Our robot and machine-tool customers want a quick 5 kW axis motor that also holds its load when the power drops. So we need an AC servo motor for 200 V with a 24 V holding brake and a 20-bit absolute encoder built in. Ratings are 3,000 rpm (5,000 top) and 15.8 Nm continuous, 47.6 Nm peak; the amplifier gives 27.6 A and 84 A for that. Keep rotor inertia, brake included, under 16 × 10⁻⁴ kg m². The brake must hold 20 Nm unpowered.

It has to drop into existing machines. Flange 130 mm square, pilot 110 h7 and 6 mm high, four 9 mm holes on a 145 mm circle, with the M8 bolts tightened from the motor side. The shaft stands 63 mm out: 28 h6 over 55 mm, key 8 × 7 × 50, end tapped M8 × 16. It carries 1,176 N radial and 392 N axial. Leave a seat for an optional 30 × 45 oil seal. Customers' cables fit an MS3102A24-10P for power and brake and a CM10-R10P for the encoder, both facing up. Neighbouring motors sit close, so nothing may stand out sideways past the flange. Allow 350 mm behind the mounting face, 135 mm from the axis to the top, and 21 kg, because one fitter lifts it. It runs all day in 40 °C air on a 400 × 400 × 20 mm metal plate, gets hosed down, and needs IP67 apart from the shaft opening.

We'll build 4,000 a year and works cost should stay under €650. That volume pays for proper tooling. We're an electric-motor works with two limits: we have no hand winders, and our heated fits go no further than 0.1 mm nominal interference.

## Design

**What the shaft and the amplifier ask for**

With 1,176 N at the shaft's tip and bearings 260 mm apart, the front bearing carries 1,176 × 337.5 / 260 = 1,530 N and the rear one 350 N. The winding must make 15.8 Nm from 27.6 A all day, and three times that briefly. Heat, inertia and the 130 mm square then pull against each other.

**A thin, long rotor**

For a given torque, diameter squared times length stays constant, so inertia grows with diameter squared. I choose a rotor 56.9 mm across and 160 mm long. Core and shaft (2.2 kg × 24² / 2) and magnets (0.59 kg × 26²) make 10.3 × 10⁻⁴ kg m²; shaft ends, balance rings and brake bring it to about 13.9. A 70 mm rotor of 106 mm would shorten the motor, but reaches about 19 and fails.

Eight poles of surface magnets face twelve teeth. Cogging repeats every 15 degrees, so the magnets stand in two rows offset by 7.5 degrees, which largely cancels it. At 5,000 rpm each 37 g magnet pulls outward with 264 N, or 0.19 MPa on its bond. A glass-fibre band backs the bond up.

**Coils without hand winders**

Separate stator segments can be wound tightly, but then have to be joined into a round bore, which costs handling in every motor. I stamp each lamination as one closed ring, and a 2.6 mm needle winds the teeth through 3.3 mm slot mouths. The price is a lane left free for the needle: copper fills only 34% of the slot (78 wires of 1.13 mm² in about 260 mm²).

Each tooth carries 39 turns of 1.2 mm wire. Four coils in parallel make a phase, so a wire carries 6.9 A, or 6.1 A/mm². I estimate 16.6 Nm at 27.6 A and 48 Nm at 84 A. Three stamped copper rings and a star ring join the coils in a moulded trough, which is then potted. Bare coil ends pass within 2 mm of neighbouring rings, so the potting is part of the insulation.

**A frame that lets go at 90 °C**

A die-cast frame would need draft: 1 degree over 219 mm leans 3.8 mm. A 6063 extrusion stays straight, conducts better than casting alloy, and brings twelve fins a side and the screw ports with it. The corners are cut back to 62.5 mm radius, which leaves 3.5 mm beside the heads of the mounting bolts.

The frame is shrunk on the stator with 0.09 mm. Aluminium outgrows steel by 1.33 µm per kelvin over 116 mm, so the grip is gone after 68 K. The frame may reach 127 °C, where a dry fit would need over 0.14 mm, beyond our 0.1 mm. The shrink therefore only centres the stack, and heat-conducting epoxy holds it. Peak torque shears the bond with 0.014 MPa, but the hot frame pulls it with 3 MPa, at the loosest fit about 8, of the 15 it bears; heat cycles have still to be tested. A dog-point screw in a closed pocket locks the stack both round and along the axis. At 127 °C the frame also burns a hand, so the warning label on its top carries the hot-surface sign, and the manual calls for a guard that lets air through.

**Bearings around a 0.55 mm gap**

A 6306 is fixed in the flange between a shoulder and a screwed retainer, and takes the axial load. A 6205 floats at the rear against a wave spring, so the frame can grow with heat. The worst shaft section is the front circlip groove, 28.6 mm across: 1,176 N × 68 mm gives 35 MPa. With peak torque, and tripled for the notch, that makes 118 MPa of the 250 or so that C45 bears in rotating bending. The tip load bows the shaft by about 0.03 mm between the bearings. Spigots of 118.99 mm in 119 mm seats add at most 0.03 mm at each end, so the gap stays open.

**The brake goes ahead of the rear bearing**

Behind the bearing, the brake would share a room with the encoder and dust its disc. I put it in front, so that the bearing and a greased lip seal stand between them. Twelve springs of 77 N clamp a disc with two linings: 2 × 0.35 × 927 N × 38.6 mm = 25 Nm. One friction face would need twice the spring force, about all that the coil can pull. By my estimate the hot coil, 10% under voltage, pulls 1,880 N at the 0.2 mm gap. Shims under the three sleeves set that gap, whatever the linings measure.

**An encoder that forgives run-out**

Two sensors read the glass disc half a turn apart, so their mean cancels run-out. The disc is trued on the turning shaft to 2 µm before its glue sets. A ring magnet beside it serves to count whole turns, on a battery outside the motor.

**Leads, seals and tooling**

Power and brake leads rise through one window in the frame into a pedestal 30 mm high. Their loops let the receptacle lift 25 mm for soldering. Encoder pairs stay in the rear cover, away from the power leads. O-rings close both ends of the frame, flat gaskets the covers and receptacles, and sealing washers the screws that reach the inside.

At 4,000 a year and €650, milling housings from solid is out. Flange, brake housing, covers and pedestal are die cast in A380 and machined mainly where they seat, seal or take screws; the lead cap needs no machining. Rotor cores are pressed from powder with their ribs on, and one core serves all four places. One phase ring serves twice, turned over. Flat brake plates are laser cut and ground, because that needs no press tool.

**Assembly and service**

The wound, potted stator goes into the hot frame from behind. The rotor enters from the front with its flange. Brake and rear bearing are built into their housing on the bench, and the housing slides on with the coil live, so that the free disc finds its spline. Then come circlip, pedestal, encoder and cover. The power receptacle can be changed from outside. A brake change means removing the encoder and storing its zero again.

**Check against the brief**

- Torque, 15.8 and 47.6 Nm: to be tested. The peak estimate has under 1% in hand; a shortfall calls for a longer stack.
- Speed, 5,000 rpm: to be tested. Back EMF is then 0.6 × 524 / √3 = 181 V of the 200 V, so torque falls off toward the top. Cold magnets make it about 200 V, so field weakening has to be worked out.
- Inertia: met, 13.9 × 10⁻⁴ kg m² calculated against 16.
- Shaft loads: met for strength, with 118 of 250 MPa in the shaft. Radial load, axial load and the wave spring together give the front bearing about 21,000 hours at 3,000 rpm: (28,100 N / 1,800 N)³ million turns. Hot grease may fail sooner, so its life has to be worked out.
- Brake, 20 Nm: met with new linings, at 25 Nm. Friction below 0.28 loses it, and I expect release only until wear opens the gap to 0.4 mm, before which thinner shims must reset it. Lost friction drops the load, so each brake is run in and has to hold 20 Nm on test before it ships, and the manual has customers repeat the test at the intervals that their machine's risk assessment sets. The spline leaves half a degree of play, and above half its torque the brake can give another 0.7 degrees before the armature meets its sleeves.
- Length behind the face: met, 309 of 350 mm. Height above the axis: met, 120 of 135 mm. Width: not shown. The frame's fins and the brake housing's rim are drawn flush with the 130 mm flange, and have to be shortened by their tolerance and paint.
- Mass: met, 19 of 21 kg.
- Flange (130 mm, holes on 145 mm), shaft (28 h6, 63 mm out), oil-seal seat (45 mm), bolt access (3.5 mm) and receptacles (both upward): met. An O-ring on the pilot would leave only its rear 3 mm at 110 h7, and the brief asks for none, so all 6 mm are 110 h7, less a 0.3 mm chamfer.
- 20-bit encoder: missed so far. The circuit that reads the two sensors, resolves 20 bits, counts turns on the battery and talks to the amplifier has still to be worked out, and then tested; the model has only a bare board with its socket.
- IP67: to be tested, and a hose jet besides, which IP67 doesn't cover.
- Continuous duty in 40 °C air: to be tested, and the weakest point. I estimate up to 143 °C in the winding, 12 K inside class F. PET film bears only 130 °C, so the slot liners are aramid paper. The encoder's plug may see 100 to 110 °C, too much for a 105 °C type, so plug and socket are rated for 125 °C. Nitrile would be at its limit under the power receptacle, so that gasket is FKM, like the three that close the plug's room. The first heat run must measure winding, plug and gaskets.
- Works cost under €650: not costed, which has to come before release. The closed laminations, the extrusion, the castings and the shared cores and rings serve it.

The encoder board's circuit, the width, the costing and the tests and calculations still open above hold up the release; manual and brake test must be ready by the first delivery.

design.py (build123d, millimetres) builds the pieces and their assembly, and ends with product, the parts list, where each made piece names the folder of its shop programs. Its other words: bodies: what moves as one, the first standing still; joins: how the copies of a body hold; joints: a tree, each at 0 in the pose drawn; after: joints that move first; stops: copies that meet at the end of a range; springs: their two ends; cables: drawn only; order: each copy with the way it comes from, and how far; show: about six seconds of the product at work; stands: false if it is held, hung or bolted down; mounted: what a wall, door or bench holds; in_place: wound, tied or threaded where it sits; carries: the load of its use; yearly: how many are made in a year; spec: the ratings, loads, sizes and flows of such a product; drives: what moves each axis; tolerances: datums, sizes and fits that matter, by piece. Part 1 of 3:

FILE: design.py
"""Low-inertia AC servo motor: 5 kW, 200 V, 3000 rpm, with a 24 V holding brake and a 20-bit absolute encoder.

Motor coordinates: z runs rearward along the shaft from the mounting face, y is up. Names that end in _Z are
stations on that line. Profiles of round pieces are lists of (radius, z).
"""
from math import acos, atan2, cos, degrees, hypot, pi, radians, sin, sqrt, tan

from build123d import *


# ---- Shop sizes
STOCK = 0.5                                 # on cast faces that are machined
DRAFT, CORE_DRAFT = 1, 1.5                  # outside and inside of die castings
LEAD_IN = 0.5
THREADS = {3: (0.5, 2.5), 4: (0.7, 3.3), 5: (0.8, 4.2), 6: (1, 5), 8: (1.25, 6.8)}      # pitch, tap drill
CLEAR = {3: 3.4, 4: 4.5, 5: 5.5, 6: 6.6, 8: 9}
COUNTERBORE = {5: 9.5, 6: 11}
WASHER_T, BONDED_SEAL = 0.5, (9, 5.7, 1)                         # the seal is for M5: outside, bore, thickness
GASKET_T, SQUEEZED = 1, 0.8

# ---- Flange: 130 square, pilot 110 h7 x 6, four 9 holes on PCD 145
SIZE, CORNER_R, FLANGE_T, WEB_T = 130, 20, 12, 5
HALF = SIZE / 2
PILOT_D, PILOT_H = 110, 6
MOUNT_R, MOUNT_SINK_D, EAR_R = 72.5, 12, 8.5
TIE_R, TIE_ANGLE, TIE_SINK, TIE_TAP = 66, 30, 6.5, 17            # M6 screws into both ends of the frame
RETAINER_R, RETAINER_SINK = 44, 6.5                              # M5 screws in the pilot
TRIPOD = (30, 150, 270)
POCKETS, POCKET_R, POCKET_DEPTH, RIB_T, RIB_BOSS_R = 12, (26.5, 47), 6, 4, 8
OIL_SEAL_D, OIL_SEAL_DEPTH, SHAFT_HOLE_D = 45, 6.5, 31           # empty seat of the optional 30 x 45 oil seal
SEAT_D, SPIGOT_D, SPIGOT_L, SPIGOT_BORE_R = 119, 118.99, 6.5, 56.4    # joints of the frame, which centre the rotor
FRAME_RING, RING_GROOVE = (116, 2), (1.5, 2.65)                  # O-ring; its groove's place and width
COAXIAL = 0.03                                                   # zone for the axes of pilot, spigots and seats

# ---- Frame
FRAME_Z, HOUSING_Z = FLANGE_T, 231
FRAME_L = HOUSING_Z - FRAME_Z
WALL_R, ARM_W, DECK_W, TIE_BOSS_R = 62.5, 77, 57, 6.5
FINS, FIN_PITCH, FIN_T = 12, 6.8, 2.2
FIN_PLACES = [(k - (FINS - 1) / 2) * FIN_PITCH for k in range(FINS)]
FLUTES, FLUTE_PITCH, FLUTE_R = 6, 2.1, 0.7                       # fine grooves on the corners; pitch in degrees
RAW_BORE_D, SEAT_L = 114, 8
RELIEF_Z, WINDOW_W, WINDOW_Z = 209, 29, (193, 211.5)             # room and window for the leads
WINDOW_R = 7                                                     # its corners keep clear of the gasket's lands round the pedestal's screws
LABELS = {"warning": (19, 42, 52), "rating": (26, 38, 110)}      # width, length, station
STICKER_D, STICKER_X, LABEL_T = 9, 16, 0.15

# ---- Pedestal and power receptacle (MS3102A24-10P: flange 44.45 square, holes on 34.93, shell 1 1/2 inch, barrel 1 3/8 inch)
PEDESTAL_Z, PEDESTAL_W, PEDESTAL_H, PEDESTAL_DRAFT, PEDESTAL_WALL = 191, 48, 30, 2, 3
POWER_W, POWER_HOLES, POWER_T, POWER_D, POWER_H = 44.45, 34.93, 3, 38.1, 23
POWER_BACK_D, POWER_BACK_L, PIN_R, CUP_L = 34.93, 7, 9.5, 5
PEDESTAL_BORE_D, SMALL_TAP = 35.7, 6.5
EARTH_PAD = (19, 20.5, 12)                                       # a bare pad under each side wall: from and to across, length
EARTH_SCREW, LUG_T, LUG_BARREL = (7.5, 16.4), 0.8, (4.6, 3, 5, 6)    # place in the pedestal's plane; barrel: outside, bore, start, length

# ---- Brake housing, measured from its joint face
HOUSING_L, PLATE_T, HOUSING_R = 42, 5, 59.5
HOUSING_FIN_R, CAST_FIN_T = 64.7, 3.2
LUG_R, LUG_L, LUG_GRIP = 7.4, 36, 11
HOUSING_DECK_Y, HOUSING_DECK_W = 63, 55
CAP_AT, CAP_W, CAP_L, CAP_H, CAP_WALL, CAP_HOLES = 22.5, 54, 26, 13, 2.5, (44, 16)
CAP_WINDOW, CAP_POCKET = (29, 17), (48, 8)
BRAKE_SEAT, END_WALL, REGISTER_D, REGISTER_L = 35, 4, 106, 3
BOSS_R, BOSS_END, LIP_T, HOLDER_SEAT_D = 31, 59, 6, 60           # rear bearing boss
LIP_BORE_D = 36                                                  # passes the press sleeve and the circlip of the rear bearing
COVER_SPIGOT_D, COVER_SPIGOT_L = 75, 3

# ---- Encoder cover, measured from its joint face
COVER_Z = HOUSING_Z + HOUSING_L + SQUEEZED
COVER_L, PAD_W, PAD_Y = 35, 67, 43.5
COVER_R, COVER_WALL, COVER_FIN_R = 40.7, 3.5, 46
COVER_ROOM = [(30, 0), (30, 31.5), (25.7, 34), (25.7, 41)]       # one side of the room under the pad
COVER_HOLES, COVER_TAP, EAR_W, EAR_T = (82, 76), 7, 9, 9         # the holes end blind in the wall round the brake's register
LID_L, LID_T, LID_HOLES = 26, 4.76, (57, 16)
LID_AT, PAD_AT = COVER_L - LID_L / 2, COVER_L - LID_L - 0.5
LID_WINDOW, LID_BORE_D, LID_SEAL_W = (30, 18), 16, 3
SIGNAL_W, SIGNAL_HOLES, SIGNAL_T, SIGNAL_D, SIGNAL_H, SIGNAL_BACK_L = 25, 18.3, 1.7, 19, 17, 7      # CM10-R10P

# ---- Stator
# The stack is shrunk in, bonded all over with heat-conducting epoxy, and pinned by a dog-point screw. The shrink centres it; above 90 C the bond
# keeps the frame on it, pulled with 3 MPa at 120 C, where it bears 15. Peak torque shears it with 0.014 MPa
TEETH, TOOTH_ANGLE, STATOR_D, STATOR_BORE_D, STATOR_SHRINK = 12, 90, 116, 58, 0.09
STACK_Z, LAMINATIONS, LAMINATION_T = 43, 320, 0.5
STACK_L = LAMINATIONS * LAMINATION_T
TOOTH_W, TOOTH_NECK, TOOTH_TIP, SLOT_TOP, SLOT_R = 9.6, 31, (29.5, 6.2), 52.5, 0.75      # a 2.6 winding needle passes the 3.3 mouth
PEG_R, PEG_D = 54.3, 2
LOCK_R, LOCK_Z, LOCK_L, LOCK_DOG, LOCK_POCKET = 56.3, 185, 8, (3.5, 2.5), (3.6, 4)       # M5 set screw; its dog: diameter, length; pocket: width, length
LINER_T, LINER_OUT = 0.25, 2.5                                   # the liner stands out of the iron at both ends
LINER_L = STACK_L + 2 * LINER_OUT
COPPER_D, WIRE_D = 1.2, 1.24                                     # bare, and over the enamel
WIRE_PITCH, FIRST_ROW, FIRST_LAYER, ROWS = 1.28, 32.25, 5.7, 15
LOWEST_ROWS = (0, 2, 6, 10)                                      # of the four layers: 39 turns, and a lane of 3.3 for the needle between two coils
NOSE_BASE, NOSE_R, NOSE_W, GUIDE_H, GUIDE_T = 2.7, 1.5, 9.5, 9.8, 1.4
GUIDE_R = (FIRST_ROW - WIRE_D / 2 - 0.1, FIRST_ROW + (ROWS - 1) * WIRE_PITCH + WIRE_D / 2 + 0.1)     # the faces that hold the end turns
STAR_LEAD = (FIRST_ROW, FIRST_LAYER)                             # both ends of a coil, on its tooth
PHASE_LEAD = (FIRST_ROW + LOWEST_ROWS[-1] * WIRE_PITCH, -FIRST_LAYER - 3 * WIRE_PITCH)
STAR_ANGLE = TOOTH_ANGLE + degrees(atan2(STAR_LEAD[1], STAR_LEAD[0]))
TAB_ANGLE = TOOTH_ANGLE + 360 / TEETH + degrees(atan2(PHASE_LEAD[1], PHASE_LEAD[0]))

# ---- Bus rings, potted in their carrier
CARRIER_R, CARRIER_T, CARRIER_H, TROUGH_WALL, TROUGH_R, POTTING_H = (29.2, 53.2), 1.5, 10, 1.3, 49.3, 9.8
STAR_R, FENCE_R, BUS_R, BUS_T = (30.8, 35.8), (36, 37.5), (39, 43.5), 1.52
SPACER_R, SPACER_T, BUS_PLAY = 45.2, 1.2, 0.15
FUNNEL, FORK_W, TAB_W = (3, 1.4), 1.5, 5                         # the funnels' mouth and throat lead the coil ends into open forks, with 0.15 for solder
LEAD_D, BRAKE_LEAD_D = 3.3, 2                                    # 4 mm2 in ETFE; 0.3 mm2 in ETFE and a glass sleeve
TERMINAL_R, TERMINAL_W, TERMINAL_HOLE_D, TERMINAL_PITCH = 54.3, 6.4, 3.2, 9.5
BAY_ANGLE = TAB_ANGLE - 180 / TEETH
TERMINAL_ANGLES = [BAY_ANGLE + k * TERMINAL_PITCH for k in (1, 0, -1)]
GUIDE_RIB_ANGLE, GUIDE_RIB_R = BAY_ANGLE - 21, 56.5              # the brake's leads lie between this rib and the terminals' bay
CARRIER_Z = STACK_Z + STACK_L + GUIDE_H
BUS_LEVELS = [CARRIER_T + k * (BUS_T + SPACER_T) for k in range(3)]
BUS_TOP = BUS_LEVELS[-1] + BUS_T
BUS_Z = [CARRIER_Z + level for level in BUS_LEVELS]
END_PROUD = 0.5                                                  # of the coil ends over their rings

# ---- Shaft: 28 h6 x 55, DIN 6885 key 8 x 7 x 50, end tapped M8 x 16
SHAFT_D, SHAFT_OUT, SHAFT_FIT_L, END_TAP, KEY_ANGLE, KEY_RUN_OUT = 28, 63, 55, 16, 32, 10
OUTPUT_KEY = (8, 7, 50, 4)                                       # width, height, length, depth in the shaft
CORE_KEY, HUB_KEY = (6, 6, 70, 3.5), (8, 7, 16, 4)               # DIN 6885
FRONT_BEARING, FRONT_BEARING_Z = (30, 72, 19), 5                 # 6306
FRONT_SHOULDER_D, RETAINER_GAP = 63, 0.25                        # bore of the shoulder for its outer ring; the ring stands proud of its boss
REAR_BEARING, REAR_BEARING_Z = (25, 52, 15), 267                 # 6205; it floats toward the brake as the frame warms
FRONT_CLIP, REAR_CLIP = (28.6, 1.5, 1.6), (23.9, 1.2, 1.3)       # DIN 471: groove, thickness, groove width
COLLAR_D, CORE_SEAT_D, HUB_SEAT_D, SEAL_SEAT_D, NOSE_D, NOSE_L, NOSE_TAP = 38, 34, 30, 20, 12, 3.5, 9
BEARING_PRESS, KEY_PRESS, HUB_PRESS, SLIP = 0.01, 0.02, 0.03, 0.04
RETAINER_Z = FRONT_BEARING_Z + FRONT_BEARING[2]
RETAINER_D, RETAINER_BORE_D, RETAINER_T = 102, 64, 6.35
REAR_CLIP_Z = REAR_BEARING_Z + REAR_BEARING[2]
DUST_SEAL = (SEAL_SEAT_D, 38, 5)

# ---- Rotor
POLES, CORES, CORE_D, CORE_RIB, ROW_SKEW = 8, 4, 48, (1.5, 0.8), 7.5
CORE_L = STACK_L / CORES
MAGNET_T, MAGNET_EDGE, BAND_T = 4.2, 1.6, 0.25
BALANCE_D, BALANCE_T, BALANCE_HOLES = 55, 5, (12, 22.5, 4)       # holes: count, radius, diameter

# ---- Brake
BRAKE_D, BRAKE_BORE_D, BODY_T, BRAKE_BOLT_R = REGISTER_D - 0.1, 32, 25, 48
COIL_R, COIL_DEPTH, COIL_SLOT = (28, 42), 18, (7, 15)            # the leads' slot is open to the pole face: width, depth
SPRINGS, SPRING_R, SPRING_D, SPRING_WIRE, SPRING_COILS, SPRING_FREE, SPRING_POCKET = 12, 47.5, 7.5, 1.2, 7, 20.6, (8, 14)
AIR_GAP, ARMATURE_T, FIXED_T, FIXED_BORE_D = 0.2, 7, 4.5, 60
FIXED_SINK_D, FIXED_LOBE_R = 10.6, 7                             # the screws lie flush, clear of the bus carrier
DISC_D, DISC_T, LINING_BORE_D, LINING_T, BOND_T = 84, 2.8, 70, 1, 0.05
SLEEVE_D, NOTCH_W = 10, 10.6
SHIM = (SLEEVE_D, 5, 0.3)                                        # DIN 988, picked from 0.1 to 0.5 in steps of 0.05 to set the air gap to 0.2 +-0.03
DOWEL, DOWEL_SUNK, DOWEL_ANGLE, DOWEL_PLAY = (4, 8), 5, 210, 0.2     # ISO 2338; it clocks the body in the housing
HUB_Z, HUB_L, HUB_COLLAR_D, HUB_COLLAR_L, MODULE, HUB_TEETH, SPLINE_PLAY = 213, 20, 46, 13, 2, 26, 0.12
BODY_Z = HOUSING_Z + BRAKE_SEAT - BODY_T
ARMATURE_Z = BODY_Z - AIR_GAP - ARMATURE_T
DISC_Z = ARMATURE_Z - LINING_T - BOND_T - DISC_T
SHIM_Z = DISC_Z - BOND_T - LINING_T
SLEEVE_Z = SHIM_Z + SHIM[2]
SPRING_FITTED = SPRING_POCKET[1] + AIR_GAP

# ---- Encoder
HOLDER_Z = HOUSING_Z + BOSS_END
HOLDER_H, HOLDER_WALL, BOARD_D, BOARD_T, BOARD_SCREW_R, BOARD_HOLE_D = 10, 1.6, 57, 1.6, 23.5, 3.2
ENCODER_HUB_Z, ENCODER_HUB_D, ENCODER_HUB_T = HOLDER_Z + 1, 24, 5.5
BOARD_PEG_R, BOARD_PEG_D = 25.6, 2                               # two pegs place the board on its holder
GLASS, TURN_MAGNET = (36, 12, 1), (18, 12, 1.5)                  # outside, bore, thickness
TRACK_R = 14                                                     # of the code on the disc; two heads read it half a turn apart, so run-out cancels
SOCKET, SOCKET_Y = (9, 5.4, 3.2), 23.4                           # room for 7 poles: width, depth, height
BOARD_Z = HOLDER_Z + HOLDER_H


# ---------------------------------------------------------------- Features that several pieces share
def polar(r, angle):
    return r * cos(radians(angle)), r * sin(radians(angle))


def lean(depth, angle):
    """How far a drafted wall moves over its depth."""
    return depth * tan(radians(angle))


def corners(w, h):
    return [(-w / 2, -h / 2), (w / 2, -h / 2), (w / 2, h / 2), (-w / 2, h / 2)]


def on_top(y, z):
    """A level plane above the axis; its own y points forward."""
    return Plane((0, y, z), x_dir=(1, 0, 0), z_dir=(0, 1, 0))


TIES = [polar(TIE_R, TIE_ANGLE + 90 * k) for k in range(4)]
MOUNTS = [polar(MOUNT_R, 45 + 90 * k) for k in range(4)]
RETAINER_SCREWS = [polar(RETAINER_R, a) for a in TRIPOD]
BRAKE_BOLTS = [polar(BRAKE_BOLT_R, a) for a in TRIPOD]
BOARD_SCREWS = [polar(BOARD_SCREW_R, a) for a in TRIPOD]
BOARD_PEGS = [polar(BOARD_PEG_R, a) for a in (0, 180)]
DOWEL_AT = polar(BRAKE_BOLT_R, DOWEL_ANGLE)
SPRING_SEATS = [polar(SPRING_R, 360 / SPRINGS * (k + 0.5)) for k in range(SPRINGS)]
POWER_SCREWS = corners(POWER_HOLES, POWER_HOLES)
SIGNAL_SCREWS = corners(SIGNAL_HOLES, SIGNAL_HOLES)
COVER_SCREWS = corners(*COVER_HOLES)
PINS = [polar(PIN_R, 30 + 60 * k) for k in range(6)] + [(0, 0)]


def half_section(profile):
    with BuildSketch(Plane.XZ) as section:
        Polygon(*profile, align=None)
    return section.sketch


def turned(profile):
    with BuildPart() as part:
        revolve(half_section(profile), Axis.Z)
    return part.part


def ring_profile(outside, bore, length, edge=0):
    r, b = outside / 2, bore / 2
    if not edge:
        return [(b, 0), (r, 0), (r, length), (b, length)]
    return [(b, edge), (b + edge, 0), (r - edge, 0), (r, edge), (r, length - edge), (r - edge, length), (b + edge, length), (b, length - edge)]


def drill_depth(d, depth):
    """Full-diameter depth of the tap drill under a blind thread."""
    return depth + 1.6 * THREADS[d][0]


def tapped(d, depth):
    """A blind tapped hole from z = 0 downward."""
    core, deep = THREADS[d][1], drill_depth(d, depth)
    return turned([(0, 0), (d / 2, 0), (d / 2, -depth), (core / 2, -depth), (core / 2, -deep), (0, -deep - 0.3 * core)])


def drilled(d, depth):
    """A blind hole from z = 0 downward, with the drill's point."""
    return turned([(0, 0), (d / 2, 0), (d / 2, -depth), (0, -depth - 0.3 * d)])


def pin(r, length, draft):
    """A drafted boss or core pin that stands on z = 0."""
    return turned([(0, 0), (r, 0), (r - lean(length, draft), length), (0, length)])


def drafted(outline, z, length, angle, blend=0):
    """Extrudes an outline from the level z, up or down, leans its walls inward and rounds its far end."""
    with BuildPart() as part:
        for face in outline.faces():
            with BuildPart() as prism:
                extrude(Pos(0, 0, z) * face, amount=length, dir=(0, 0, 1))
                draft(prism.faces().sort_by(Axis.Z)[1:-1], Plane((0, 0, z), z_dir=(0, 0, length)), angle)
                if blend:
                    fillet(prism.faces().sort_by(Axis.Z)[-1 if length > 0 else 0].edges(), blend)
    return part.part


def cross_outline(arm_w=ARM_W):
    """What the frame's fins fill: a square whose corners are cut back to the round wall."""
    with BuildSketch() as outline:
        Circle(WALL_R)
        RectangleRounded(SIZE, arm_w, 1.5)
        RectangleRounded(arm_w, SIZE, 1.5)
    return outline.sketch


def rim_pockets(w, top, rib):
    """Mouths of the pockets that core a rim out beside its spigot, clear of the screws."""
    with BuildSketch() as mouths:
        Rectangle(w, top, align=(Align.CENTER, Align.MIN))
        Circle(SPIGOT_D / 2 + 1.2, mode=Mode.SUBTRACT)
        Rectangle(rib, SIZE, mode=Mode.SUBTRACT)
        with Locations(TIES):
            Circle(TIE_BOSS_R + 1, mode=Mode.SUBTRACT)
    with BuildSketch() as rounded_mouths:
        add([face for face in mouths.faces() if face.area > 20])
        fillet(rounded_mouths.vertices(), 0.8)
    return rounded_mouths.sketch


def spigot_profile(way):
    """The spigot that enters the frame, from its tip to the joint face at z = 0; way is the side it stands on."""
    r, root = SPIGOT_D / 2, FRAME_RING[0] / 2
    near, far = RING_GROOVE[0], sum(RING_GROOVE)
    points = [(r - LEAD_IN, SPIGOT_L), (r, SPIGOT_L - LEAD_IN), (r, far), (root, far), (root, near), (r, near), (r, 0)]
    return [(radius, way * z) for radius, z in points]


def gasket(outline, opening, holes, d):
    with BuildPart() as part:
        with BuildSketch():
            add(outline)
            add(opening, mode=Mode.SUBTRACT)
            with Locations(holes):
                Circle(d / 2, mode=Mode.SUBTRACT)
        extrude(amount=GASKET_T)
    return part.part


def rounded(w, h, r):
    with BuildSketch() as shape:
        RectangleRounded(w, h, r)
    return shape.sketch


def bossed_room(w, h, holes, boss_r):
    """The inside of a box that has a screw boss in each corner."""
    with BuildSketch() as room:
        Rectangle(w, h)
        with Locations(corners(w, h)):
            RectangleRounded(w - holes[0] + 2 * boss_r, h - holes[1] + 2 * boss_r, boss_r, mode=Mode.SUBTRACT)
        fillet([v for v in room.vertices() if abs(v.X) > w / 2 - 0.01 or abs(v.Y) > h / 2 - 0.01], 1.8)
    return room.sketch


# ---------------------------------------------------------------- Flange
FLANGE_BOSS_END = RETAINER_Z - RETAINER_GAP                      # the retainer bears on the bearing first
OIL_SEAL_Z, FLANGE_WEB_Z = OIL_SEAL_DEPTH - PILOT_H, 2.7         # both sides of the web round the shaft
FLANGE_FACE = [(PILOT_D / 2 - 0.3, -PILOT_H), (PILOT_D / 2, 0.3 - PILOT_H), (PILOT_D / 2, 0), (SIZE * 0.66, 0)]
FLANGE_NOSE = [(OIL_SEAL_D / 2 + LEAD_IN, -PILOT_H), (OIL_SEAL_D / 2, LEAD_IN - PILOT_H), (OIL_SEAL_D / 2, OIL_SEAL_Z),
               (SHAFT_HOLE_D / 2, OIL_SEAL_Z), (SHAFT_HOLE_D / 2, FRONT_BEARING_Z)]
FLANGE_SEAT = [(FRONT_BEARING[1] / 2 + LEAD_IN, FLANGE_BOSS_END), (FRONT_BEARING[1] / 2, FLANGE_BOSS_END - LEAD_IN),
               (FRONT_BEARING[1] / 2, FRONT_BEARING_Z), (27, FRONT_BEARING_Z)]
FLANGE_SPIGOT = [(r, FLANGE_T + z) for r, z in spigot_profile(1)] + [(SIZE * 0.66, FLANGE_T)]


def flange_casting():
    front, rear, floor, boss_end = -PILOT_H - STOCK, FLANGE_T + STOCK, 2.4, FLANGE_BOSS_END + STOCK
    spigot_end, seat_r = rear + SPIGOT_L, FRONT_BEARING[1] / 2
    shoulder_r, relief, shoulder = FRONT_SHOULDER_D / 2, FRONT_BEARING_Z - STOCK, FRONT_BEARING_Z + STOCK
    with BuildSketch() as back:
        add(cross_outline())
        with PolarLocations(MOUNT_R - 7, 4, 45):                 # ears under the mounting bolts
            SlotCenterToCenter(14, 2 * EAR_R)
        with Locations(TIES):
            Circle(7)
    with BuildSketch() as boss:
        Circle(seat_r + 5.5)
        with PolarLocations(RETAINER_R - 3, 3, TRIPOD[0]):
            SlotCenterToCenter(6, 11.5)
        fillet([v for v in boss.vertices() if abs(hypot(v.X, v.Y) - seat_r - 5.5) < 0.01 and abs(v.Y) > 0.01], 2)
    with BuildSketch() as ribs:
        with PolarLocations(48.5, 6, 180 / POCKETS):
            Rectangle(18, 3.5)
    with BuildSketch() as cored:
        with PolarLocations(0, 4):
            add(rim_pockets(ARM_W - 4.4, HALF - 2.2, 10))
        with PolarLocations(WALL_R, 4, 45):
            SlotOverall(11, 3.4, rotation=90)
    with BuildPart() as casting:
        add(drafted(rounded(SIZE, SIZE, CORNER_R), -STOCK, WEB_T + STOCK, DRAFT))
        add(drafted(back.sketch, -STOCK, rear + STOCK, DRAFT))
        revolve(half_section([(0, front), (PILOT_D / 2 + 0.3, front), (PILOT_D / 2 + 0.6, -STOCK), (0, -STOCK)]), Axis.Z)
        revolve(half_section([(0, rear), (SPIGOT_D / 2 + 0.7, rear), (SPIGOT_D / 2 + 0.4, spigot_end), (0, spigot_end)]), Axis.Z)
        # Hollow back with ribs, the bearing boss, three screw bosses and a cored rim
        revolve(half_section([(0, floor), (SPIGOT_BORE_R - 2.5, floor), (SPIGOT_BORE_R - 0.5, floor + 2), (SPIGOT_BORE_R, spigot_end), (0, spigot_end)]),
                Axis.Z, mode=Mode.SUBTRACT)
        add(drafted(boss.sketch, floor, boss_end - floor, CORE_DRAFT))
        add(drafted(ribs.sketch, floor, FLANGE_T - floor, 3))
        add(drafted(cored.sketch, rear, WEB_T - rear, 2), mode=Mode.SUBTRACT)
        with Locations([Location((x, y, boss_end), (180, 0, 0)) for x, y in RETAINER_SCREWS]):
            add(pin(CLEAR[5] / 2 - 0.2, 19, CORE_DRAFT), mode=Mode.SUBTRACT)
        revolve(half_section([(0, FLANGE_WEB_Z), (27.5, FLANGE_WEB_Z), (28, relief), (shoulder_r - 0.3, relief), (shoulder_r + 0.3, shoulder),
                              (seat_r - 1.6, shoulder), (seat_r - 0.8, shoulder + 0.8), (seat_r - 0.3, boss_end), (0, boss_end)]), Axis.Z, mode=Mode.SUBTRACT)
        revolve(half_section([(0, front), (OIL_SEAL_D / 2 - 0.3, front), (OIL_SEAL_D / 2 - 0.8, OIL_SEAL_Z - STOCK), (0, OIL_SEAL_Z - STOCK)]), Axis.Z, mode=Mode.SUBTRACT)
        add(pilot_pockets(), mode=Mode.SUBTRACT)
        with Locations([Location((x, y, rear), (180, 0, 0)) for x, y in MOUNTS]):
            add(pin(CLEAR[8] / 2 - 0.3, rear + STOCK, 2.5), mode=Mode.SUBTRACT)
        with Locations([(x, y, -STOCK) for x, y in TIES]):
            add(pin(COUNTERBORE[6] / 2 - STOCK, TIE_SINK, 3), mode=Mode.SUBTRACT)
        with Locations([(x, y, front) for x, y in RETAINER_SCREWS]):
            add(pin(COUNTERBORE[5] / 2 - STOCK, RETAINER_SINK, 3), mode=Mode.SUBTRACT)
    return casting.part


def pilot_pockets():
    with BuildSketch() as mouths:
        Circle(POCKET_R[1])
        Circle(POCKET_R[0], mode=Mode.SUBTRACT)
        with PolarLocations(PILOT_D / 4, POCKETS):
            Rectangle(PILOT_D / 2, RIB_T, mode=Mode.SUBTRACT)
        with PolarLocations(PILOT_D / 4, 3, TRIPOD[0]):
            Rectangle(PILOT_D / 2, RIB_T + 2.5, mode=Mode.SUBTRACT)
        with Locations(RETAINER_SCREWS):
            Circle(RIB_BOSS_R, mode=Mode.SUBTRACT)
        fillet(mouths.vertices(), 3)
    return drafted(mouths.sketch, -PILOT_H - STOCK, POCKET_DEPTH + STOCK, 4, 2)


def make_flange():
    far = 30
    with BuildPart() as flange:
        add(flange_casting())
        revolve(half_section([(0, -far), (0, FRONT_BEARING_Z), *FLANGE_NOSE[::-1], *FLANGE_FACE, (FLANGE_FACE[-1][0], -far)]), Axis.Z, mode=Mode.SUBTRACT)
        revolve(half_section([(0, far), (0, FRONT_BEARING_Z), *FLANGE_SEAT[::-1], (52, FLANGE_BOSS_END), (52, FLANGE_T + SPIGOT_L), *FLANGE_SPIGOT,
                              (FLANGE_SPIGOT[-1][0], far)]), Axis.Z, mode=Mode.SUBTRACT)
        with Locations(Plane.XY.reverse()):
            with Locations([(x, -y) for x, y in MOUNTS]):
                CounterSinkHole(CLEAR[8] / 2, MOUNT_SINK_D / 2, counter_sink_angle=90)
            with Locations([(x, -y) for x, y in TIES]):
                CounterBoreHole(CLEAR[6] / 2, COUNTERBORE[6] / 2, TIE_SINK)
            with Locations([(x, -y, PILOT_H) for x, y in RETAINER_SCREWS]):
                CounterBoreHole(CLEAR[5] / 2, COUNTERBORE[5] / 2, RETAINER_SINK)
    return flange.part


def make_retainer():
    with BuildPart() as retainer:
        with BuildSketch():
            Circle(RETAINER_D / 2)
            Circle(RETAINER_BORE_D / 2, mode=Mode.SUBTRACT)
            with Locations(RETAINER_SCREWS):
                Circle(5 / 2, mode=Mode.SUBTRACT)
        extrude(amount=RETAINER_T)
    return retainer.part


# ---------------------------------------------------------------- Frame
FRAME_FRONT_BORE = [(SEAT_D / 2 + 0.6, 0), (SEAT_D / 2, 1.2), (SEAT_D / 2, SEAT_L), (RAW_BORE_D / 2 - STOCK, SEAT_L)]
FRAME_REAR_BORE = [(SEAT_D / 2 + 0.6, FRAME_L), (SEAT_D / 2, FRAME_L - 1.2), (SEAT_D / 2, RELIEF_Z + 3 - FRAME_Z), (STATOR_D / 2, RELIEF_Z - FRAME_Z),
                   (STATOR_D / 2, STACK_Z - FRAME_Z), (RAW_BORE_D / 2 - STOCK, STACK_Z - FRAME_Z)]
LOCK_SCREW = (0, PEDESTAL_Z - LOCK_Z)                            # in the pedestal's plane


def frame_section():
    """The extrusion: finned sides, flat top and bottom, and a screw port beside each corner."""
    with BuildSketch() as section:
        for place in FIN_PLACES:
            with Locations((0, place)):
                RectangleRounded(SIZE, FIN_T, 0.8)
        RectangleRounded(DECK_W, SIZE, 0.8)
        for place in FIN_PLACES[:1] + FIN_PLACES[-1:]:
            with Locations((place, 0)):
                RectangleRounded(FIN_T, SIZE, 0.8)
        with Locations((FIN_PLACES[-2] + 2, 0), (FIN_PLACES[1] - 2, 0)):
            RectangleRounded(FIN_T - 0.4, SIZE, 0.8)
        Circle(WALL_R)
        with PolarLocations(0, 4):                               # grooves are shallow over the screw ports
            with Locations((TIES[0][0] - TIE_BOSS_R / 2, (FIN_PLACES[-3] + FIN_PLACES[-1]) / 2)):
                Rectangle(3 * TIE_BOSS_R - 1, 2 * FIN_PITCH)
        with PolarLocations(0, 4, 45):
            with Locations([polar(WALL_R + 0.3, (k - (FLUTES - 1) / 2) * FLUTE_PITCH) for k in range(FLUTES)]):
                Circle(FLUTE_R, mode=Mode.SUBTRACT)
        Circle(RAW_BORE_D / 2, mode=Mode.SUBTRACT)
        with Locations(TIES):
            Circle(THREADS[6][1] / 2, mode=Mode.SUBTRACT)
    return section.sketch


def make_frame():
    with BuildPart() as frame:
        extrude(frame_section(), amount=FRAME_L)
        for bore in (FRAME_FRONT_BORE, FRAME_REAR_BORE):
            revolve(half_section([(0, bore[0][1]), *bore, (0, bore[-1][1])]), Axis.Z, mode=Mode.SUBTRACT)
        with Locations([(x, y, z) for x, y in TIES for z in (TIE_TAP / 2, FRAME_L - TIE_TAP / 2)]):
            Cylinder(6 / 2, TIE_TAP, mode=Mode.SUBTRACT)
        with BuildSketch(on_top(HALF, sum(WINDOW_Z) / 2 - FRAME_Z)):
            RectangleRounded(WINDOW_W, WINDOW_Z[1] - WINDOW_Z[0], WINDOW_R)
        extrude(amount=-12, mode=Mode.SUBTRACT)
        with Locations(on_top(HALF, PEDESTAL_Z - FRAME_Z)):
            with Locations(POWER_SCREWS):
                add(tapped(3, SMALL_TAP), mode=Mode.SUBTRACT)
            with Locations(EARTH_SCREW):
                Hole(4 / 2, 12)
            with Locations(LOCK_SCREW):
                Hole(5 / 2, 12)
    return frame.part


# ---------------------------------------------------------------- Pedestal and lead cap
def pedestal_casting():
    inside = PEDESTAL_W - 2 * PEDESTAL_WALL
    near, far, length = EARTH_PAD
    with BuildSketch() as ribs:                                  # each ends in an earth pad
        with PolarLocations(0, 2):
            Polygon((near, length / 2), (near, -length / 2), (far + 1.5, -length / 2 - 4), (far + 1.5, length / 2 + 4), align=None)
        fillet([v for v in ribs.vertices() if abs(v.X) < far], 2)
    with BuildSketch() as room:
        add(bossed_room(inside, inside, (POWER_HOLES, POWER_HOLES), 3.7))
        add(ribs.sketch, mode=Mode.SUBTRACT)
        fillet([v for v in room.vertices() if abs(v.X) > inside / 2 - 0.01 and abs(v.Y) < length / 2 + 4], 2.5)
    with BuildPart() as casting:
        add(drafted(rounded(PEDESTAL_W, PEDESTAL_W, 3.5), -STOCK, PEDESTAL_H + 2 * STOCK, PEDESTAL_DRAFT))
        add(drafted(room.sketch, -STOCK, PEDESTAL_H + STOCK - PEDESTAL_WALL, PEDESTAL_DRAFT, 0.6), mode=Mode.SUBTRACT)
        add(drafted(ribs.sketch, -STOCK, -SQUEEZED, 5))
        with Locations([(x, y, -STOCK) for x, y in POWER_SCREWS]):
            add(pin(2.5, 17, CORE_DRAFT), mode=Mode.SUBTRACT)
        with Locations([Location((x, y, PEDESTAL_H + STOCK), (180, 0, 0)) for x, y in POWER_SCREWS]):
            add(pin(CLEAR[3] / 2 - 0.2, 7, 2), mode=Mode.SUBTRACT)
    return casting.part


def make_pedestal():
    """Its two unpainted pads pass inside the gasket and stand on the frame's bare deck: they earth it, and limit the gasket's squeeze."""
    with BuildPart() as pedestal:
        add(pedestal_casting())
        split(bisect_by=Plane.XY.offset(-SQUEEZED), keep=Keep.TOP)
        with BuildSketch():
            Rectangle(2 * PEDESTAL_W, 2 * PEDESTAL_W)
            Rectangle(2 * EARTH_PAD[1], 2 * EARTH_PAD[2], mode=Mode.SUBTRACT)
        extrude(amount=-SQUEEZED, mode=Mode.SUBTRACT)
        split(bisect_by=Plane.XY.offset(PEDESTAL_H), keep=Keep.BOTTOM)
        with Locations((0, 0, PEDESTAL_H)):
            Hole(PEDESTAL_BORE_D / 2, PEDESTAL_WALL + 1)
            with Locations(POWER_SCREWS):
                Hole(CLEAR[3] / 2)
    return pedestal.part


def make_pedestal_gasket():
    inside = PEDESTAL_W - 2 * PEDESTAL_WALL - 0.5
    return gasket(rounded(PEDESTAL_W, PEDESTAL_W, 3.5), bossed_room(inside, inside, (POWER_HOLES, POWER_HOLES), 4.8), POWER_SCREWS, CLEAR[3])


def make_lead_cap():
    room = bossed_room(CAP_W - 2 * CAP_WALL, CAP_L - 2 * CAP_WALL, CAP_HOLES, 4)
    with BuildPart() as cap:
        add(drafted(rounded(CAP_W, CAP_L, 3.5), 0, CAP_H, CORE_DRAFT, 0.8))
        add(drafted(room, 0, CAP_H - CAP_WALL, 3, 0.8), mode=Mode.SUBTRACT)
        with Locations(corners(*CAP_HOLES)):
            add(pin(CLEAR[3] / 2 - 0.05, CAP_H, -2.5), mode=Mode.SUBTRACT)
    return cap.part


def make_cap_gasket():
    return gasket(rounded(CAP_W, CAP_L, 3.5), rounded(CAP_WINDOW[0] + 1, CAP_WINDOW[1] + 1, 3.5), corners(*CAP_HOLES), CLEAR[3])


# ---------------------------------------------------------------- Brake housing
REAR_SEAT_R, LIP_AT = (REAR_BEARING[1] + 0.02) / 2, BOSS_END - LIP_T
BEARING_AT, HOUSING_WEB_Z, DECK_AT = REAR_BEARING_Z - HOUSING_Z, BOSS_END - 3, PLATE_T + 3
DOWEL_HOLE_DEPTH = DOWEL[1] - DOWEL_SUNK + 0.5
HOUSING_SPIGOT = spigot_profile(-1) + [(SIZE * 0.6, 0)]
HOUSING_REGISTER = [(REGISTER_D / 2 + 1, BRAKE_SEAT - REGISTER_L - 1), (REGISTER_D / 2, BRAKE_SEAT - REGISTER_L), (REGISTER_D / 2, BRAKE_SEAT), (40, BRAKE_SEAT)]
HOUSING_SEAT = [(REAR_SEAT_R + LEAD_IN, BEARING_AT), (REAR_SEAT_R, BEARING_AT + LEAD_IN), (REAR_SEAT_R, LIP_AT), (LIP_BORE_D / 2, LIP_AT), (LIP_BORE_D / 2, BOSS_END)]
HOUSING_SEAL = [(DUST_SEAL[1] / 2 + LEAD_IN, BOSS_END), (DUST_SEAL[1] / 2, BOSS_END - LEAD_IN), (DUST_SEAL[1] / 2, BOSS_END - DUST_SEAL[2]),
                (LIP_BORE_D / 2 - STOCK, BOSS_END - DUST_SEAL[2])]
HOUSING_BOSS = [(HOLDER_SEAT_D / 2 - LEAD_IN, BOSS_END), (HOLDER_SEAT_D / 2, BOSS_END - LEAD_IN), (HOLDER_SEAT_D / 2, BOSS_END - 2.5), (BOSS_R + 1, BOSS_END - 2.5)]
HOUSING_BACK = [(COVER_SPIGOT_D / 2 - LEAD_IN, HOUSING_L + COVER_SPIGOT_L), (COVER_SPIGOT_D / 2, HOUSING_L + COVER_SPIGOT_L - LEAD_IN),
                (COVER_SPIGOT_D / 2, HOUSING_L), (SIZE * 0.6, HOUSING_L)]


def level_fins(places, tip_r, root_r):
    """Level fins on the +x side whose round tips lie on a circle."""
    with BuildSketch() as fins:
        for y in places:
            start, end = sqrt((root_r - 4) ** 2 - y * y), sqrt((tip_r - CAST_FIN_T / 2) ** 2 - y * y)
            with Locations(((start + end) / 2, y)):
                SlotCenterToCenter(end - start, CAST_FIN_T)
    return fins.sketch


def housing_room():
    """Stepped for the brake and the rear bearing."""
    front, step, seat, wall = -SPIGOT_L - STOCK, BRAKE_SEAT - REGISTER_L - 0.5, BRAKE_SEAT - STOCK, HOUSING_L - END_WALL
    return turned([(0, front), (SPIGOT_BORE_R, front), (SPIGOT_BORE_R - lean(step - 2 - front, CORE_DRAFT), step - 2), (REGISTER_D / 2 + 0.5, step),
                   (REGISTER_D / 2 - 0.4, step + 0.9), (REGISTER_D / 2 - 0.6, seat), (42, seat), (40, wall), (BOSS_R + 1.5, wall), (BOSS_R, BEARING_AT),
                   (REAR_SEAT_R - 0.3, BEARING_AT), (REAR_SEAT_R - 0.8, LIP_AT - 1.3), (REAR_SEAT_R - 1.6, LIP_AT - STOCK), (0, LIP_AT - STOCK)])


def deck_core(rise=2):
    """The window for the brake's leads, and a pocket on each side of it between the cap's screws."""
    with BuildPart() as core:
        with Locations(on_top(HOUSING_DECK_Y, CAP_AT)):
            for size, r, depth in ((CAP_WINDOW, 3.5, 11), (CAP_POCKET, 2, 8.5)):
                add([drafted(rounded(*size, r), 0, -depth, 2), drafted(rounded(*size, r), 0, rise, -2)])
    return core.part


def housing_casting():
    rear, front, boss_end = HOUSING_L + STOCK, -SPIGOT_L - STOCK, BOSS_END + STOCK
    square_lug = (TIES[1][0] - LUG_R, TIES[1][1] + LUG_R)        # corner of the lug that joins the deck; its top runs on to the rear face
    with BuildSketch() as plate:
        add(cross_outline(2 * FIN_PLACES[-1] + CAST_FIN_T + 0.4))
        with Locations(TIES):
            Circle(LUG_R + 0.2)
        with Locations(Vector(square_lug) + Vector(-0.2, 0.2)):
            RectangleRounded(2 * LUG_R, 25, 2.5, align=(Align.MIN, Align.MAX))
    with BuildSketch() as finned:
        Circle(HOUSING_R)
        with PolarLocations(0, 3, 180, 270):
            add(level_fins(FIN_PLACES[:-2], HOUSING_FIN_R, HOUSING_R))
        add(level_fins(FIN_PLACES[:1], HOUSING_FIN_R, HOUSING_R), rotation=90)
        with Locations((0, HOUSING_DECK_Y + 1.1)):
            RectangleRounded(HOUSING_DECK_W + 1.2, 20, 1.5, align=(Align.CENTER, Align.MAX))
        with Locations(square_lug):
            RectangleRounded(3 * LUG_R, 6.5, 2.5, align=(Align.MIN, Align.MAX))
        fillet([v for v in finned.vertices() if abs(hypot(v.X, v.Y) - HOUSING_R) < 0.01 and abs(v.Y) > 0.01], 0.8)
    with BuildSketch() as lugs:
        with PolarLocations(TIE_R, 3, TIE_ANGLE + 180, 270):
            Circle(LUG_R)
            Rectangle(12, 2 * LUG_R, align=(Align.MAX, Align.CENTER))
        with PolarLocations(0, 3, 180, 270):                     # each joins the fin beside it
            with Locations((HOUSING_R + 0.3, FIN_PLACES[-3])):
                Rectangle(7, FIN_PITCH, align=(Align.MAX, Align.MIN))
        with Locations(square_lug):
            RectangleRounded(2 * LUG_R, 25, 2.5, align=(Align.MIN, Align.MAX))
    with BuildSketch() as deck_pocket:                           # cores the deck out from behind
        with Locations((0, HOUSING_DECK_Y - 2)):
            Rectangle(HOUSING_DECK_W - 4.5, 14, align=(Align.CENTER, Align.MAX))
        Circle(SPIGOT_BORE_R + 0.8, mode=Mode.SUBTRACT)
        fillet(deck_pocket.vertices(), 1.2)
    with BuildPart() as casting:
        add(drafted(plate.sketch, -STOCK, PLATE_T + STOCK, DRAFT))
        add(drafted(finned.sketch, PLATE_T, rear - PLATE_T, DRAFT))
        add(drafted(lugs.sketch, PLATE_T, LUG_L - PLATE_T, DRAFT))
        with Locations([Location((x, y, rear), (180, 0, 0)) for x, y in TIES]):
            add(pin(COUNTERBORE[6] / 2 - 0.1, HOUSING_L - LUG_GRIP, CORE_DRAFT), mode=Mode.SUBTRACT)
        with Locations([(x, y, -STOCK) for x, y in TIES]):
            add(pin(CLEAR[6] / 2, LUG_GRIP + 2 * STOCK, -CORE_DRAFT), mode=Mode.SUBTRACT)
        # Spigot, bearing boss and the cover's spigot
        revolve(half_section([(0, front), (SPIGOT_D / 2 + 0.4, front), (SPIGOT_D / 2 + 0.7, -STOCK), (0, -STOCK)]), Axis.Z)
        spigot_r, spigot_end = COVER_SPIGOT_D / 2, rear + COVER_SPIGOT_L
        revolve(half_section([(0, rear), (spigot_r + 0.6, rear), (spigot_r + 0.4, spigot_end), (spigot_r - 2, spigot_end), (spigot_r - 2.4, rear + 0.3),
                              (BOSS_R + 1.2, rear + 0.3), (BOSS_R + 0.4, rear + 1.1), (BOSS_R, boss_end), (0, boss_end)]), Axis.Z)
        add([housing_room(), deck_core()], mode=Mode.SUBTRACT)
        add(drafted(rim_pockets(HOUSING_DECK_W - 4, HOUSING_DECK_Y - 1.5, 26), -STOCK, 11, 2), mode=Mode.SUBTRACT)
        add(drafted(deck_pocket.sketch, rear, -9, 3, 0.6), mode=Mode.SUBTRACT)
        seal_r = DUST_SEAL[1] / 2
        revolve(half_section([(0, boss_end), (seal_r - 0.4, boss_end), (seal_r - 0.8, HOUSING_WEB_Z), (0, HOUSING_WEB_Z)]), Axis.Z, mode=Mode.SUBTRACT)
    return casting.part


def make_brake_housing():
    with BuildPart() as housing:
        add(housing_casting())
        cuts = [[(50, -SPIGOT_L), *HOUSING_SPIGOT, (HOUSING_SPIGOT[-1][0], -10), (50, -10)],
                [*HOUSING_REGISTER, (40, HOUSING_REGISTER[0][1])],
                [(0, BEARING_AT), *HOUSING_SEAT, (0, BOSS_END)],
                [(0, 60), (0, HOUSING_SEAL[-1][1]), *HOUSING_SEAL[::-1], *HOUSING_BOSS, (34, BOSS_END - 2.5), (34, HOUSING_BACK[0][1]), *HOUSING_BACK, (HOUSING_BACK[-1][0], 60)]]
        for cut in cuts:
            revolve(half_section(cut), Axis.Z, mode=Mode.SUBTRACT)
        with Locations((0, 0, HOUSING_L)):
            with Locations(TIES):
                Hole(COUNTERBORE[6] / 2, HOUSING_L - LUG_GRIP)
            with Locations(BRAKE_BOLTS):
                Hole(CLEAR[5] / 2, HOUSING_L - BRAKE_SEAT)
            with Locations(COVER_SCREWS):
                add(tapped(4, COVER_TAP), mode=Mode.SUBTRACT)
        with Locations([(x, y, BOSS_END) for x, y in BOARD_SCREWS]):
            Hole(3 / 2, LIP_T)
        with Locations(Location((*DOWEL_AT, BRAKE_SEAT), (180, 0, 0))):
            add(drilled(DOWEL[0] + DOWEL_PLAY, DOWEL_HOLE_DEPTH), mode=Mode.SUBTRACT)
        with BuildSketch(on_top(HOUSING_DECK_Y, DECK_AT)):
            RectangleRounded(HOUSING_DECK_W + 2, HOUSING_L, 3.5, align=(Align.CENTER, Align.MAX))
        extrude(amount=3, mode=Mode.SUBTRACT)
        with Locations(on_top(HOUSING_DECK_Y, CAP_AT)):
            with Locations(corners(*CAP_HOLES)):
                add(tapped(3, SMALL_TAP), mode=Mode.SUBTRACT)
    return housing.part


# ---------------------------------------------------------------- Encoder cover
COVER_BORE = [((COVER_SPIGOT_D + 0.1) / 2 + 0.3, 0), ((COVER_SPIGOT_D + 0.1) / 2, 0.3), ((COVER_SPIGOT_D + 0.1) / 2, COVER_SPIGOT_L), (36, COVER_SPIGOT_L)]


def cover_outline(fins=False, ears=False):
    with BuildSketch() as outline:
        Circle(COVER_R)
        with Locations((0, PAD_Y + 1.1)):
            RectangleRounded(PAD_W + 1.2, PAD_Y, 1.5, align=(Align.CENTER, Align.MAX))
        if fins:
            side = level_fins(FIN_PLACES[2:-3], COVER_FIN_R, COVER_R)
            add([side, side.mirror(Plane.YZ)])
        if ears:
            for x, y in COVER_SCREWS:
                SlotCenterPoint((0.8 * x, 0.8 * y), (x, y), EAR_W)
    return outline.sketch


def cover_room(spigot_room=0):
    with BuildSketch() as room:
        Circle(COVER_R - COVER_WALL + spigot_room)
        Polygon(*COVER_ROOM, *[(-x, y) for x, y in COVER_ROOM[::-1]], align=None)
        fillet([v for v in room.vertices() if v.Y > 1], 3)
    return room.sketch


def cover_casting():
    with BuildPart() as casting:
        add(drafted(cover_outline(fins=True), -STOCK, COVER_L + STOCK, DRAFT))
        add(drafted(cover_outline(ears=True), -STOCK, EAR_T + STOCK, DRAFT))
        add(drafted(cover_room(), -STOCK, COVER_L + STOCK - 3, CORE_DRAFT, 1), mode=Mode.SUBTRACT)
    return casting.part


def make_encoder_cover():
    with BuildPart() as cover:
        add(cover_casting())
        split(bisect_by=Plane.XY, keep=Keep.TOP)
        revolve(half_section([(0, 0), *COVER_BORE, (0, COVER_SPIGOT_L)]), Axis.Z, mode=Mode.SUBTRACT)
        with Locations([(x, y, EAR_T) for x, y in COVER_SCREWS]):
            Hole(CLEAR[4] / 2, EAR_T)
        with BuildSketch(on_top(PAD_Y, PAD_AT)):
            Rectangle(PAD_W + 10, COVER_L, align=(Align.CENTER, Align.MAX))
        extrude(amount=3, mode=Mode.SUBTRACT)
        with BuildSketch(on_top(PAD_Y, LID_AT)):
            RectangleRounded(*LID_WINDOW, 3.5)
        extrude(amount=-6, mode=Mode.SUBTRACT)
        with Locations(on_top(PAD_Y, LID_AT)):
            with Locations(corners(*LID_HOLES)):
                add(tapped(3, SMALL_TAP), mode=Mode.SUBTRACT)
    return cover.part


def make_cover_gasket():
    return gasket(cover_outline(ears=True), cover_room(0.4), COVER_SCREWS, CLEAR[4])


def make_receptacle_plate():
    with BuildPart() as plate:
        with BuildSketch():
            RectangleRounded(PAD_W, LID_L, 3)
            Circle(LID_BORE_D / 2, mode=Mode.SUBTRACT)
            with Locations(corners(*LID_HOLES)):
                Circle(CLEAR[3] / 2, mode=Mode.SUBTRACT)
            with Locations(SIGNAL_SCREWS):
                Circle(3 / 2, mode=Mode.SUBTRACT)
        extrude(amount=LID_T)
    return plate.part


def make_plate_gasket():
    """A narrow frame, which four M3 screws can squeeze."""
    opening = bossed_room(PAD_W - 2 * LID_SEAL_W, LID_L - 2 * LID_SEAL_W, LID_HOLES, 4)
    return gasket(rounded(PAD_W, LID_L, 3), opening, corners(*LID_HOLES), CLEAR[3])


# ---------------------------------------------------------------- Stator
def slot_wall(tip):
    """Corners of one slot about the x axis, from the tip of one tooth round to the tip of the next."""
    half = 180 / TEETH
    flank = [Vector(*p).rotate(Axis.Z, -half) for p in (tip, (TOOTH_NECK, TOOTH_W / 2), (SLOT_TOP, TOOTH_W / 2))]
    flank = [(p.X, p.Y) for p in flank]
    return flank + [(x, -y) for x, y in flank[::-1]]


LINER_WALL = slot_wall((TOOTH_NECK + 0.8 * (TOOTH_TIP[0] - TOOTH_NECK), TOOTH_W / 2 + 0.8 * (TOOTH_TIP[1] - TOOTH_W / 2)))


def slot_shape():
    wall = slot_wall(TOOTH_TIP)
    mouth = STATOR_BORE_D / 2 - 2
    with BuildSketch() as slot:
        Polygon((mouth, wall[0][1]), *wall, (mouth, wall[-1][1]), align=None)
        fillet([v for v in slot.vertices() if v.X > mouth + 1 and abs(abs(v.Y) - abs(wall[0][1])) > 0.01], SLOT_R)
    return slot.sketch

def lock_notch():
    """It lies behind a tooth, where the yoke has iron to spare."""
    with BuildSketch() as notch:
        with Locations((LOCK_R, 0)):
            RectangleRounded(5, LOCK_POCKET[0], 0.4, align=(Align.MIN, Align.CENTER))
    return notch.sketch


def lamination_angle(k):
    """Only the laminations under the stator screw have their notch on top, so that it is a pocket, shut at both ends."""
    return TOOTH_ANGLE + 180 * (abs(STACK_Z + (k + 0.5) * LAMINATION_T - LOCK_Z) > LOCK_POCKET[1] / 2)


def make_lamination():
    """One closed ring; a needle winds each tooth through the slot mouths."""
    with BuildPart() as lamination:
        with BuildSketch():
            Circle((STATOR_D + STATOR_SHRINK) / 2)
            Circle(STATOR_BORE_D / 2, mode=Mode.SUBTRACT)
            with PolarLocations(0, TEETH, 180 / TEETH):
                add(slot_shape(), mode=Mode.SUBTRACT)
            with PolarLocations(PEG_R, TEETH):                   # pilots in the die, stacking pins, and the insulators' pegs
                Circle(PEG_D / 2, mode=Mode.SUBTRACT)
            add(lock_notch(), mode=Mode.SUBTRACT)
        extrude(amount=LAMINATION_T)
    return lamination.part


def make_slot_liner():
    with BuildPart() as liner:
        with BuildSketch():
            with BuildLine():
                wall = FilletPolyline(*LINER_WALL, radius=SLOT_R)
                offset(wall, LINER_T, side=Side.LEFT)
            make_face()
        extrude(amount=LINER_L)
    return liner.part


def make_tooth_insulator():
    """Stands on the end of a tooth that lies along x, between the ends of two liners, which lap its sides: a nose for the wire between two guides."""
    inner, outer = GUIDE_R
    with BuildPart() as insulator:
        with BuildSketch(Plane.YZ.offset(inner - 0.5)) as nose:
            Trapezoid(NOSE_W - 0.1, NOSE_BASE + NOSE_R, 89, align=(Align.CENTER, Align.MIN))
            fillet(nose.vertices().group_by(Axis.Y)[-1], NOSE_R - 0.3)
        extrude(amount=outer - inner + 1)
        with BuildSketch():
            with Locations((inner - GUIDE_T / 2, 0), (outer + GUIDE_T / 2, 0)):
                Rectangle(GUIDE_T, NOSE_W)
        extrude(amount=GUIDE_H, taper=0.6)
        with BuildSketch():
            with Locations((outer + 0.7, 0)):
                Rectangle(4.6, 7, align=(Align.MIN, Align.CENTER))
        extrude(amount=GUIDE_T, taper=2)
        with BuildSketch():
            with Locations(((inner + outer) / 2, 0)):
                RectangleRounded(outer - inner - 1, NOSE_W - 2 * NOSE_R, 1)
        extrude(amount=NOSE_BASE, taper=5, mode=Mode.SUBTRACT)
        with Locations(Location((PEG_R, 0, 0), (180, 0, 0))):
            add(pin(PEG_D / 2 - 0.05, 2, 2))
    return insulator.part


def coil_runs():
    """Where the wire lies on each pass along its tooth, forward on one side and back on the other: outward in the first layer, inward in the second, and so on."""
    passes = []
    for layer, lowest in enumerate(LOWEST_ROWS):
        rows = [row for row in range(lowest, ROWS) for _ in range(2)][::-1 if layer % 2 else 1]
        rows = rows[layer > 0:] if layer == len(LOWEST_ROWS) - 1 else rows[layer > 0:-1]     # it climbs to the next layer in the middle of a turn
        passes += [(row, layer) for row in rows]
    return [(FIRST_ROW + row * WIRE_PITCH, (-1) ** k * (FIRST_LAYER + layer * WIRE_PITCH)) for k, (row, layer) in enumerate(passes)]


def turn_radius(run):
    """Of the wire's middle, round the corner of the nose and the layers under it."""
    return NOSE_R + WIRE_D / 2 + abs(run[1]) - FIRST_LAYER


def coil_ends():
    """Start and end of each straight pass; the first and the last reach up to the bus rings."""
    runs = coil_runs()
    ends = [[0, 0] for _ in runs]
    for k, pair in enumerate(zip(runs, runs[1:])):
        crown = NOSE_BASE + max(map(turn_radius, pair))
        ends[k][1], ends[k + 1][0] = [STACK_L + crown - turn_radius(run) if k % 2 else turn_radius(run) - crown for run in pair]
    ends[0][0], ends[-1][1] = [z + BUS_T + END_PROUD - STACK_Z for z in (BUS_Z[0], BUS_Z[-1])]
    return ends


def make_coil():
    runs, ends = coil_runs(), coil_ends()
    with BuildPart() as coil:
        with BuildLine() as wire:
            for k, (run, (start, end)) in enumerate(zip(runs, ends)):
                Line((*run, start), (*run, end))
                if k + 1 < len(runs):
                    out, across = Vector(0, 0, end - start).normalized(), (Vector(runs[k + 1]) - Vector(run)).normalized()
                    first, last = Vector(*run, end), Vector(*runs[k + 1], ends[k + 1][0])
                    flat = Line(first + (out + across) * turn_radius(run), last + (out - across) * turn_radius(runs[k + 1]))
                    TangentArc(first, flat @ 0, tangent=out)
                    TangentArc(flat @ 1, last, tangent=across)
        with BuildSketch(Plane((*runs[0], ends[0][0]))):
            Circle(WIRE_D / 2)
        sweep(path=wire.wire())
    return coil.part


TERMINALS = [polar(TERMINAL_R, a) for a in TERMINAL_ANGLES]
STAR_ENDS, PHASE_ENDS = [[polar(hypot(*end), first + 360 / TEETH * k) for k in range(TEETH)] for end, first in ((STAR_LEAD, STAR_ANGLE), (PHASE_LEAD, TAB_ANGLE))]


def trough_outline(wall=0):
    """The room for the rings, with a cell for each terminal; wall gives its outside."""
    with BuildSketch() as outline:
        Circle(TROUGH_R + wall)
        for angle, terminal in zip(TERMINAL_ANGLES, TERMINALS):
            SlotCenterPoint(polar(TROUGH_R, angle), terminal, TERMINAL_W + 2 * (BUS_PLAY + wall))
        fillet([v for v in outline.vertices() if abs(hypot(v.X, v.Y) - TROUGH_R - wall) < 0.01 and abs(v.Y) > 0.01], 0.5)
    return outline.sketch


def make_bus_carrier():
    """An open trough. Three pairs of lugs straddle the insulators' outer guides, and funnels in its floor gather the coil ends."""
    inner, step_r, step_top = CARRIER_R[0], BUS_R[0] - BUS_PLAY, CARRIER_T + BUS_T
    mouth_r, throat_r = FUNNEL[0] / 2, FUNNEL[1] / 2
    with BuildSketch() as walled:
        add(trough_outline(TROUGH_WALL))
        SlotCenterPoint(polar((TROUGH_R + GUIDE_RIB_R) / 2, GUIDE_RIB_ANGLE), polar(GUIDE_RIB_R, GUIDE_RIB_ANGLE), TROUGH_WALL + 0.2)
    with BuildSketch() as lugs:
        with PolarLocations(GUIDE_R[1] + 1, 3, TOOTH_ANGLE + 180):
            with Locations((0, NOSE_W / 2 + 0.8), (0, -NOSE_W / 2 - 0.8)):
                RectangleRounded(1.6, 1.6, 0.4)
    with BuildSketch() as keys:                                  # they stand in the mouths of the star ring's forks
        with PolarLocations(STAR_R[0], 3, STAR_ANGLE):
            RectangleRounded(1.8, FORK_W - BUS_PLAY, 0.4)
    with BuildPart() as carrier:
        with BuildSketch():
            Circle(CARRIER_R[1])
            add(walled.sketch)
        extrude(amount=CARRIER_T)
        add(drafted(walled.sketch, CARRIER_T, CARRIER_H - CARRIER_T, 0.6))
        add(drafted(trough_outline(), CARRIER_T, CARRIER_H - CARRIER_T, -0.6), mode=Mode.SUBTRACT)
        revolve(half_section([(inner, CARRIER_T), (inner + TROUGH_WALL, CARRIER_T), (inner + TROUGH_WALL - 0.1, CARRIER_H), (inner + 0.1, CARRIER_H)]), Axis.Z)
        revolve(half_section([(FENCE_R[0], CARRIER_T), (step_r, CARRIER_T), (step_r, step_top), (FENCE_R[1], step_top), (FENCE_R[1] - 0.1, BUS_TOP),
                              (FENCE_R[0] + 0.1, BUS_TOP)]), Axis.Z)
        add([drafted(keys.sketch, CARRIER_T, BUS_T, 2), drafted(lugs.sketch, 0, -2, 5)])
        Cylinder(inner, CARRIER_T, align=(Align.CENTER, Align.CENTER, Align.MIN), mode=Mode.SUBTRACT)
        with Locations(STAR_ENDS + PHASE_ENDS):
            add(turned([(0, 0), (mouth_r, 0), (throat_r, CARRIER_T - 0.3), (throat_r, CARRIER_T), (0, CARRIER_T)]), mode=Mode.SUBTRACT)
        with Locations(TERMINALS):
            add(pin(LEAD_D / 2 + 0.5, CARRIER_T, 15), mode=Mode.SUBTRACT)
    return carrier.part


def fork(end, way):
    """The slot for a coil end that stands on the x axis. Its root is flush with the funnel's throat; way is +1 if it opens outward."""
    root = hypot(*end) + way * (FORK_W - FUNNEL[1]) / 2
    with BuildSketch() as slot:
        SlotCenterPoint((root + way * TAB_W / 2, 0), (root, 0), FORK_W)
    return slot.sketch


def phase_ring(terminal_angle):
    """Four forks take the coil ends; a fifth arm takes the phase lead."""
    with BuildPart() as ring:
        with BuildSketch() as flat:
            Circle(BUS_R[1])
            with PolarLocations(BUS_R[0], 4):
                RectangleRounded(hypot(*PHASE_LEAD) + TAB_W / 2 - BUS_R[0], TAB_W, 0.5, align=(Align.MIN, Align.CENTER))
            SlotCenterPoint(polar((TERMINAL_R + BUS_R[0]) / 2, terminal_angle), polar(TERMINAL_R, terminal_angle), TERMINAL_W)
            fillet([v for v in flat.vertices() if abs(hypot(v.X, v.Y) - BUS_R[1]) < 0.01], 0.8)
            with PolarLocations(0, 4):
                add(fork(PHASE_LEAD, 1), mode=Mode.SUBTRACT)
            with Locations(polar(TERMINAL_R, terminal_angle)):
                Circle(TERMINAL_HOLE_D / 2, mode=Mode.SUBTRACT)
            Circle(BUS_R[0], mode=Mode.SUBTRACT)
        extrude(amount=BUS_T)
    return ring.part


def make_outer_phase_ring():
    return phase_ring(TERMINAL_ANGLES[0] - TAB_ANGLE)


def make_middle_phase_ring():
    return phase_ring(BAY_ANGLE - TAB_ANGLE - 360 / TEETH)


def make_star_ring():
    with BuildPart() as ring:
        with BuildSketch():
            Circle(STAR_R[1])
            Circle(STAR_R[0], mode=Mode.SUBTRACT)
            with PolarLocations(0, TEETH):
                add(fork(STAR_LEAD, -1), mode=Mode.SUBTRACT)
        extrude(amount=BUS_T)
    return ring.part


def make_bus_spacer():
    """Its hub centres the next ring."""
    bore_r, hub_r, hub_top = FENCE_R[1] + BUS_PLAY, BUS_R[0] - BUS_PLAY, SPACER_T + BUS_T
    return turned([(bore_r, 0), (SPACER_R, 0), (SPACER_R, SPACER_T), (hub_r, SPACER_T), (hub_r, hub_top), (bore_r, hub_top)])
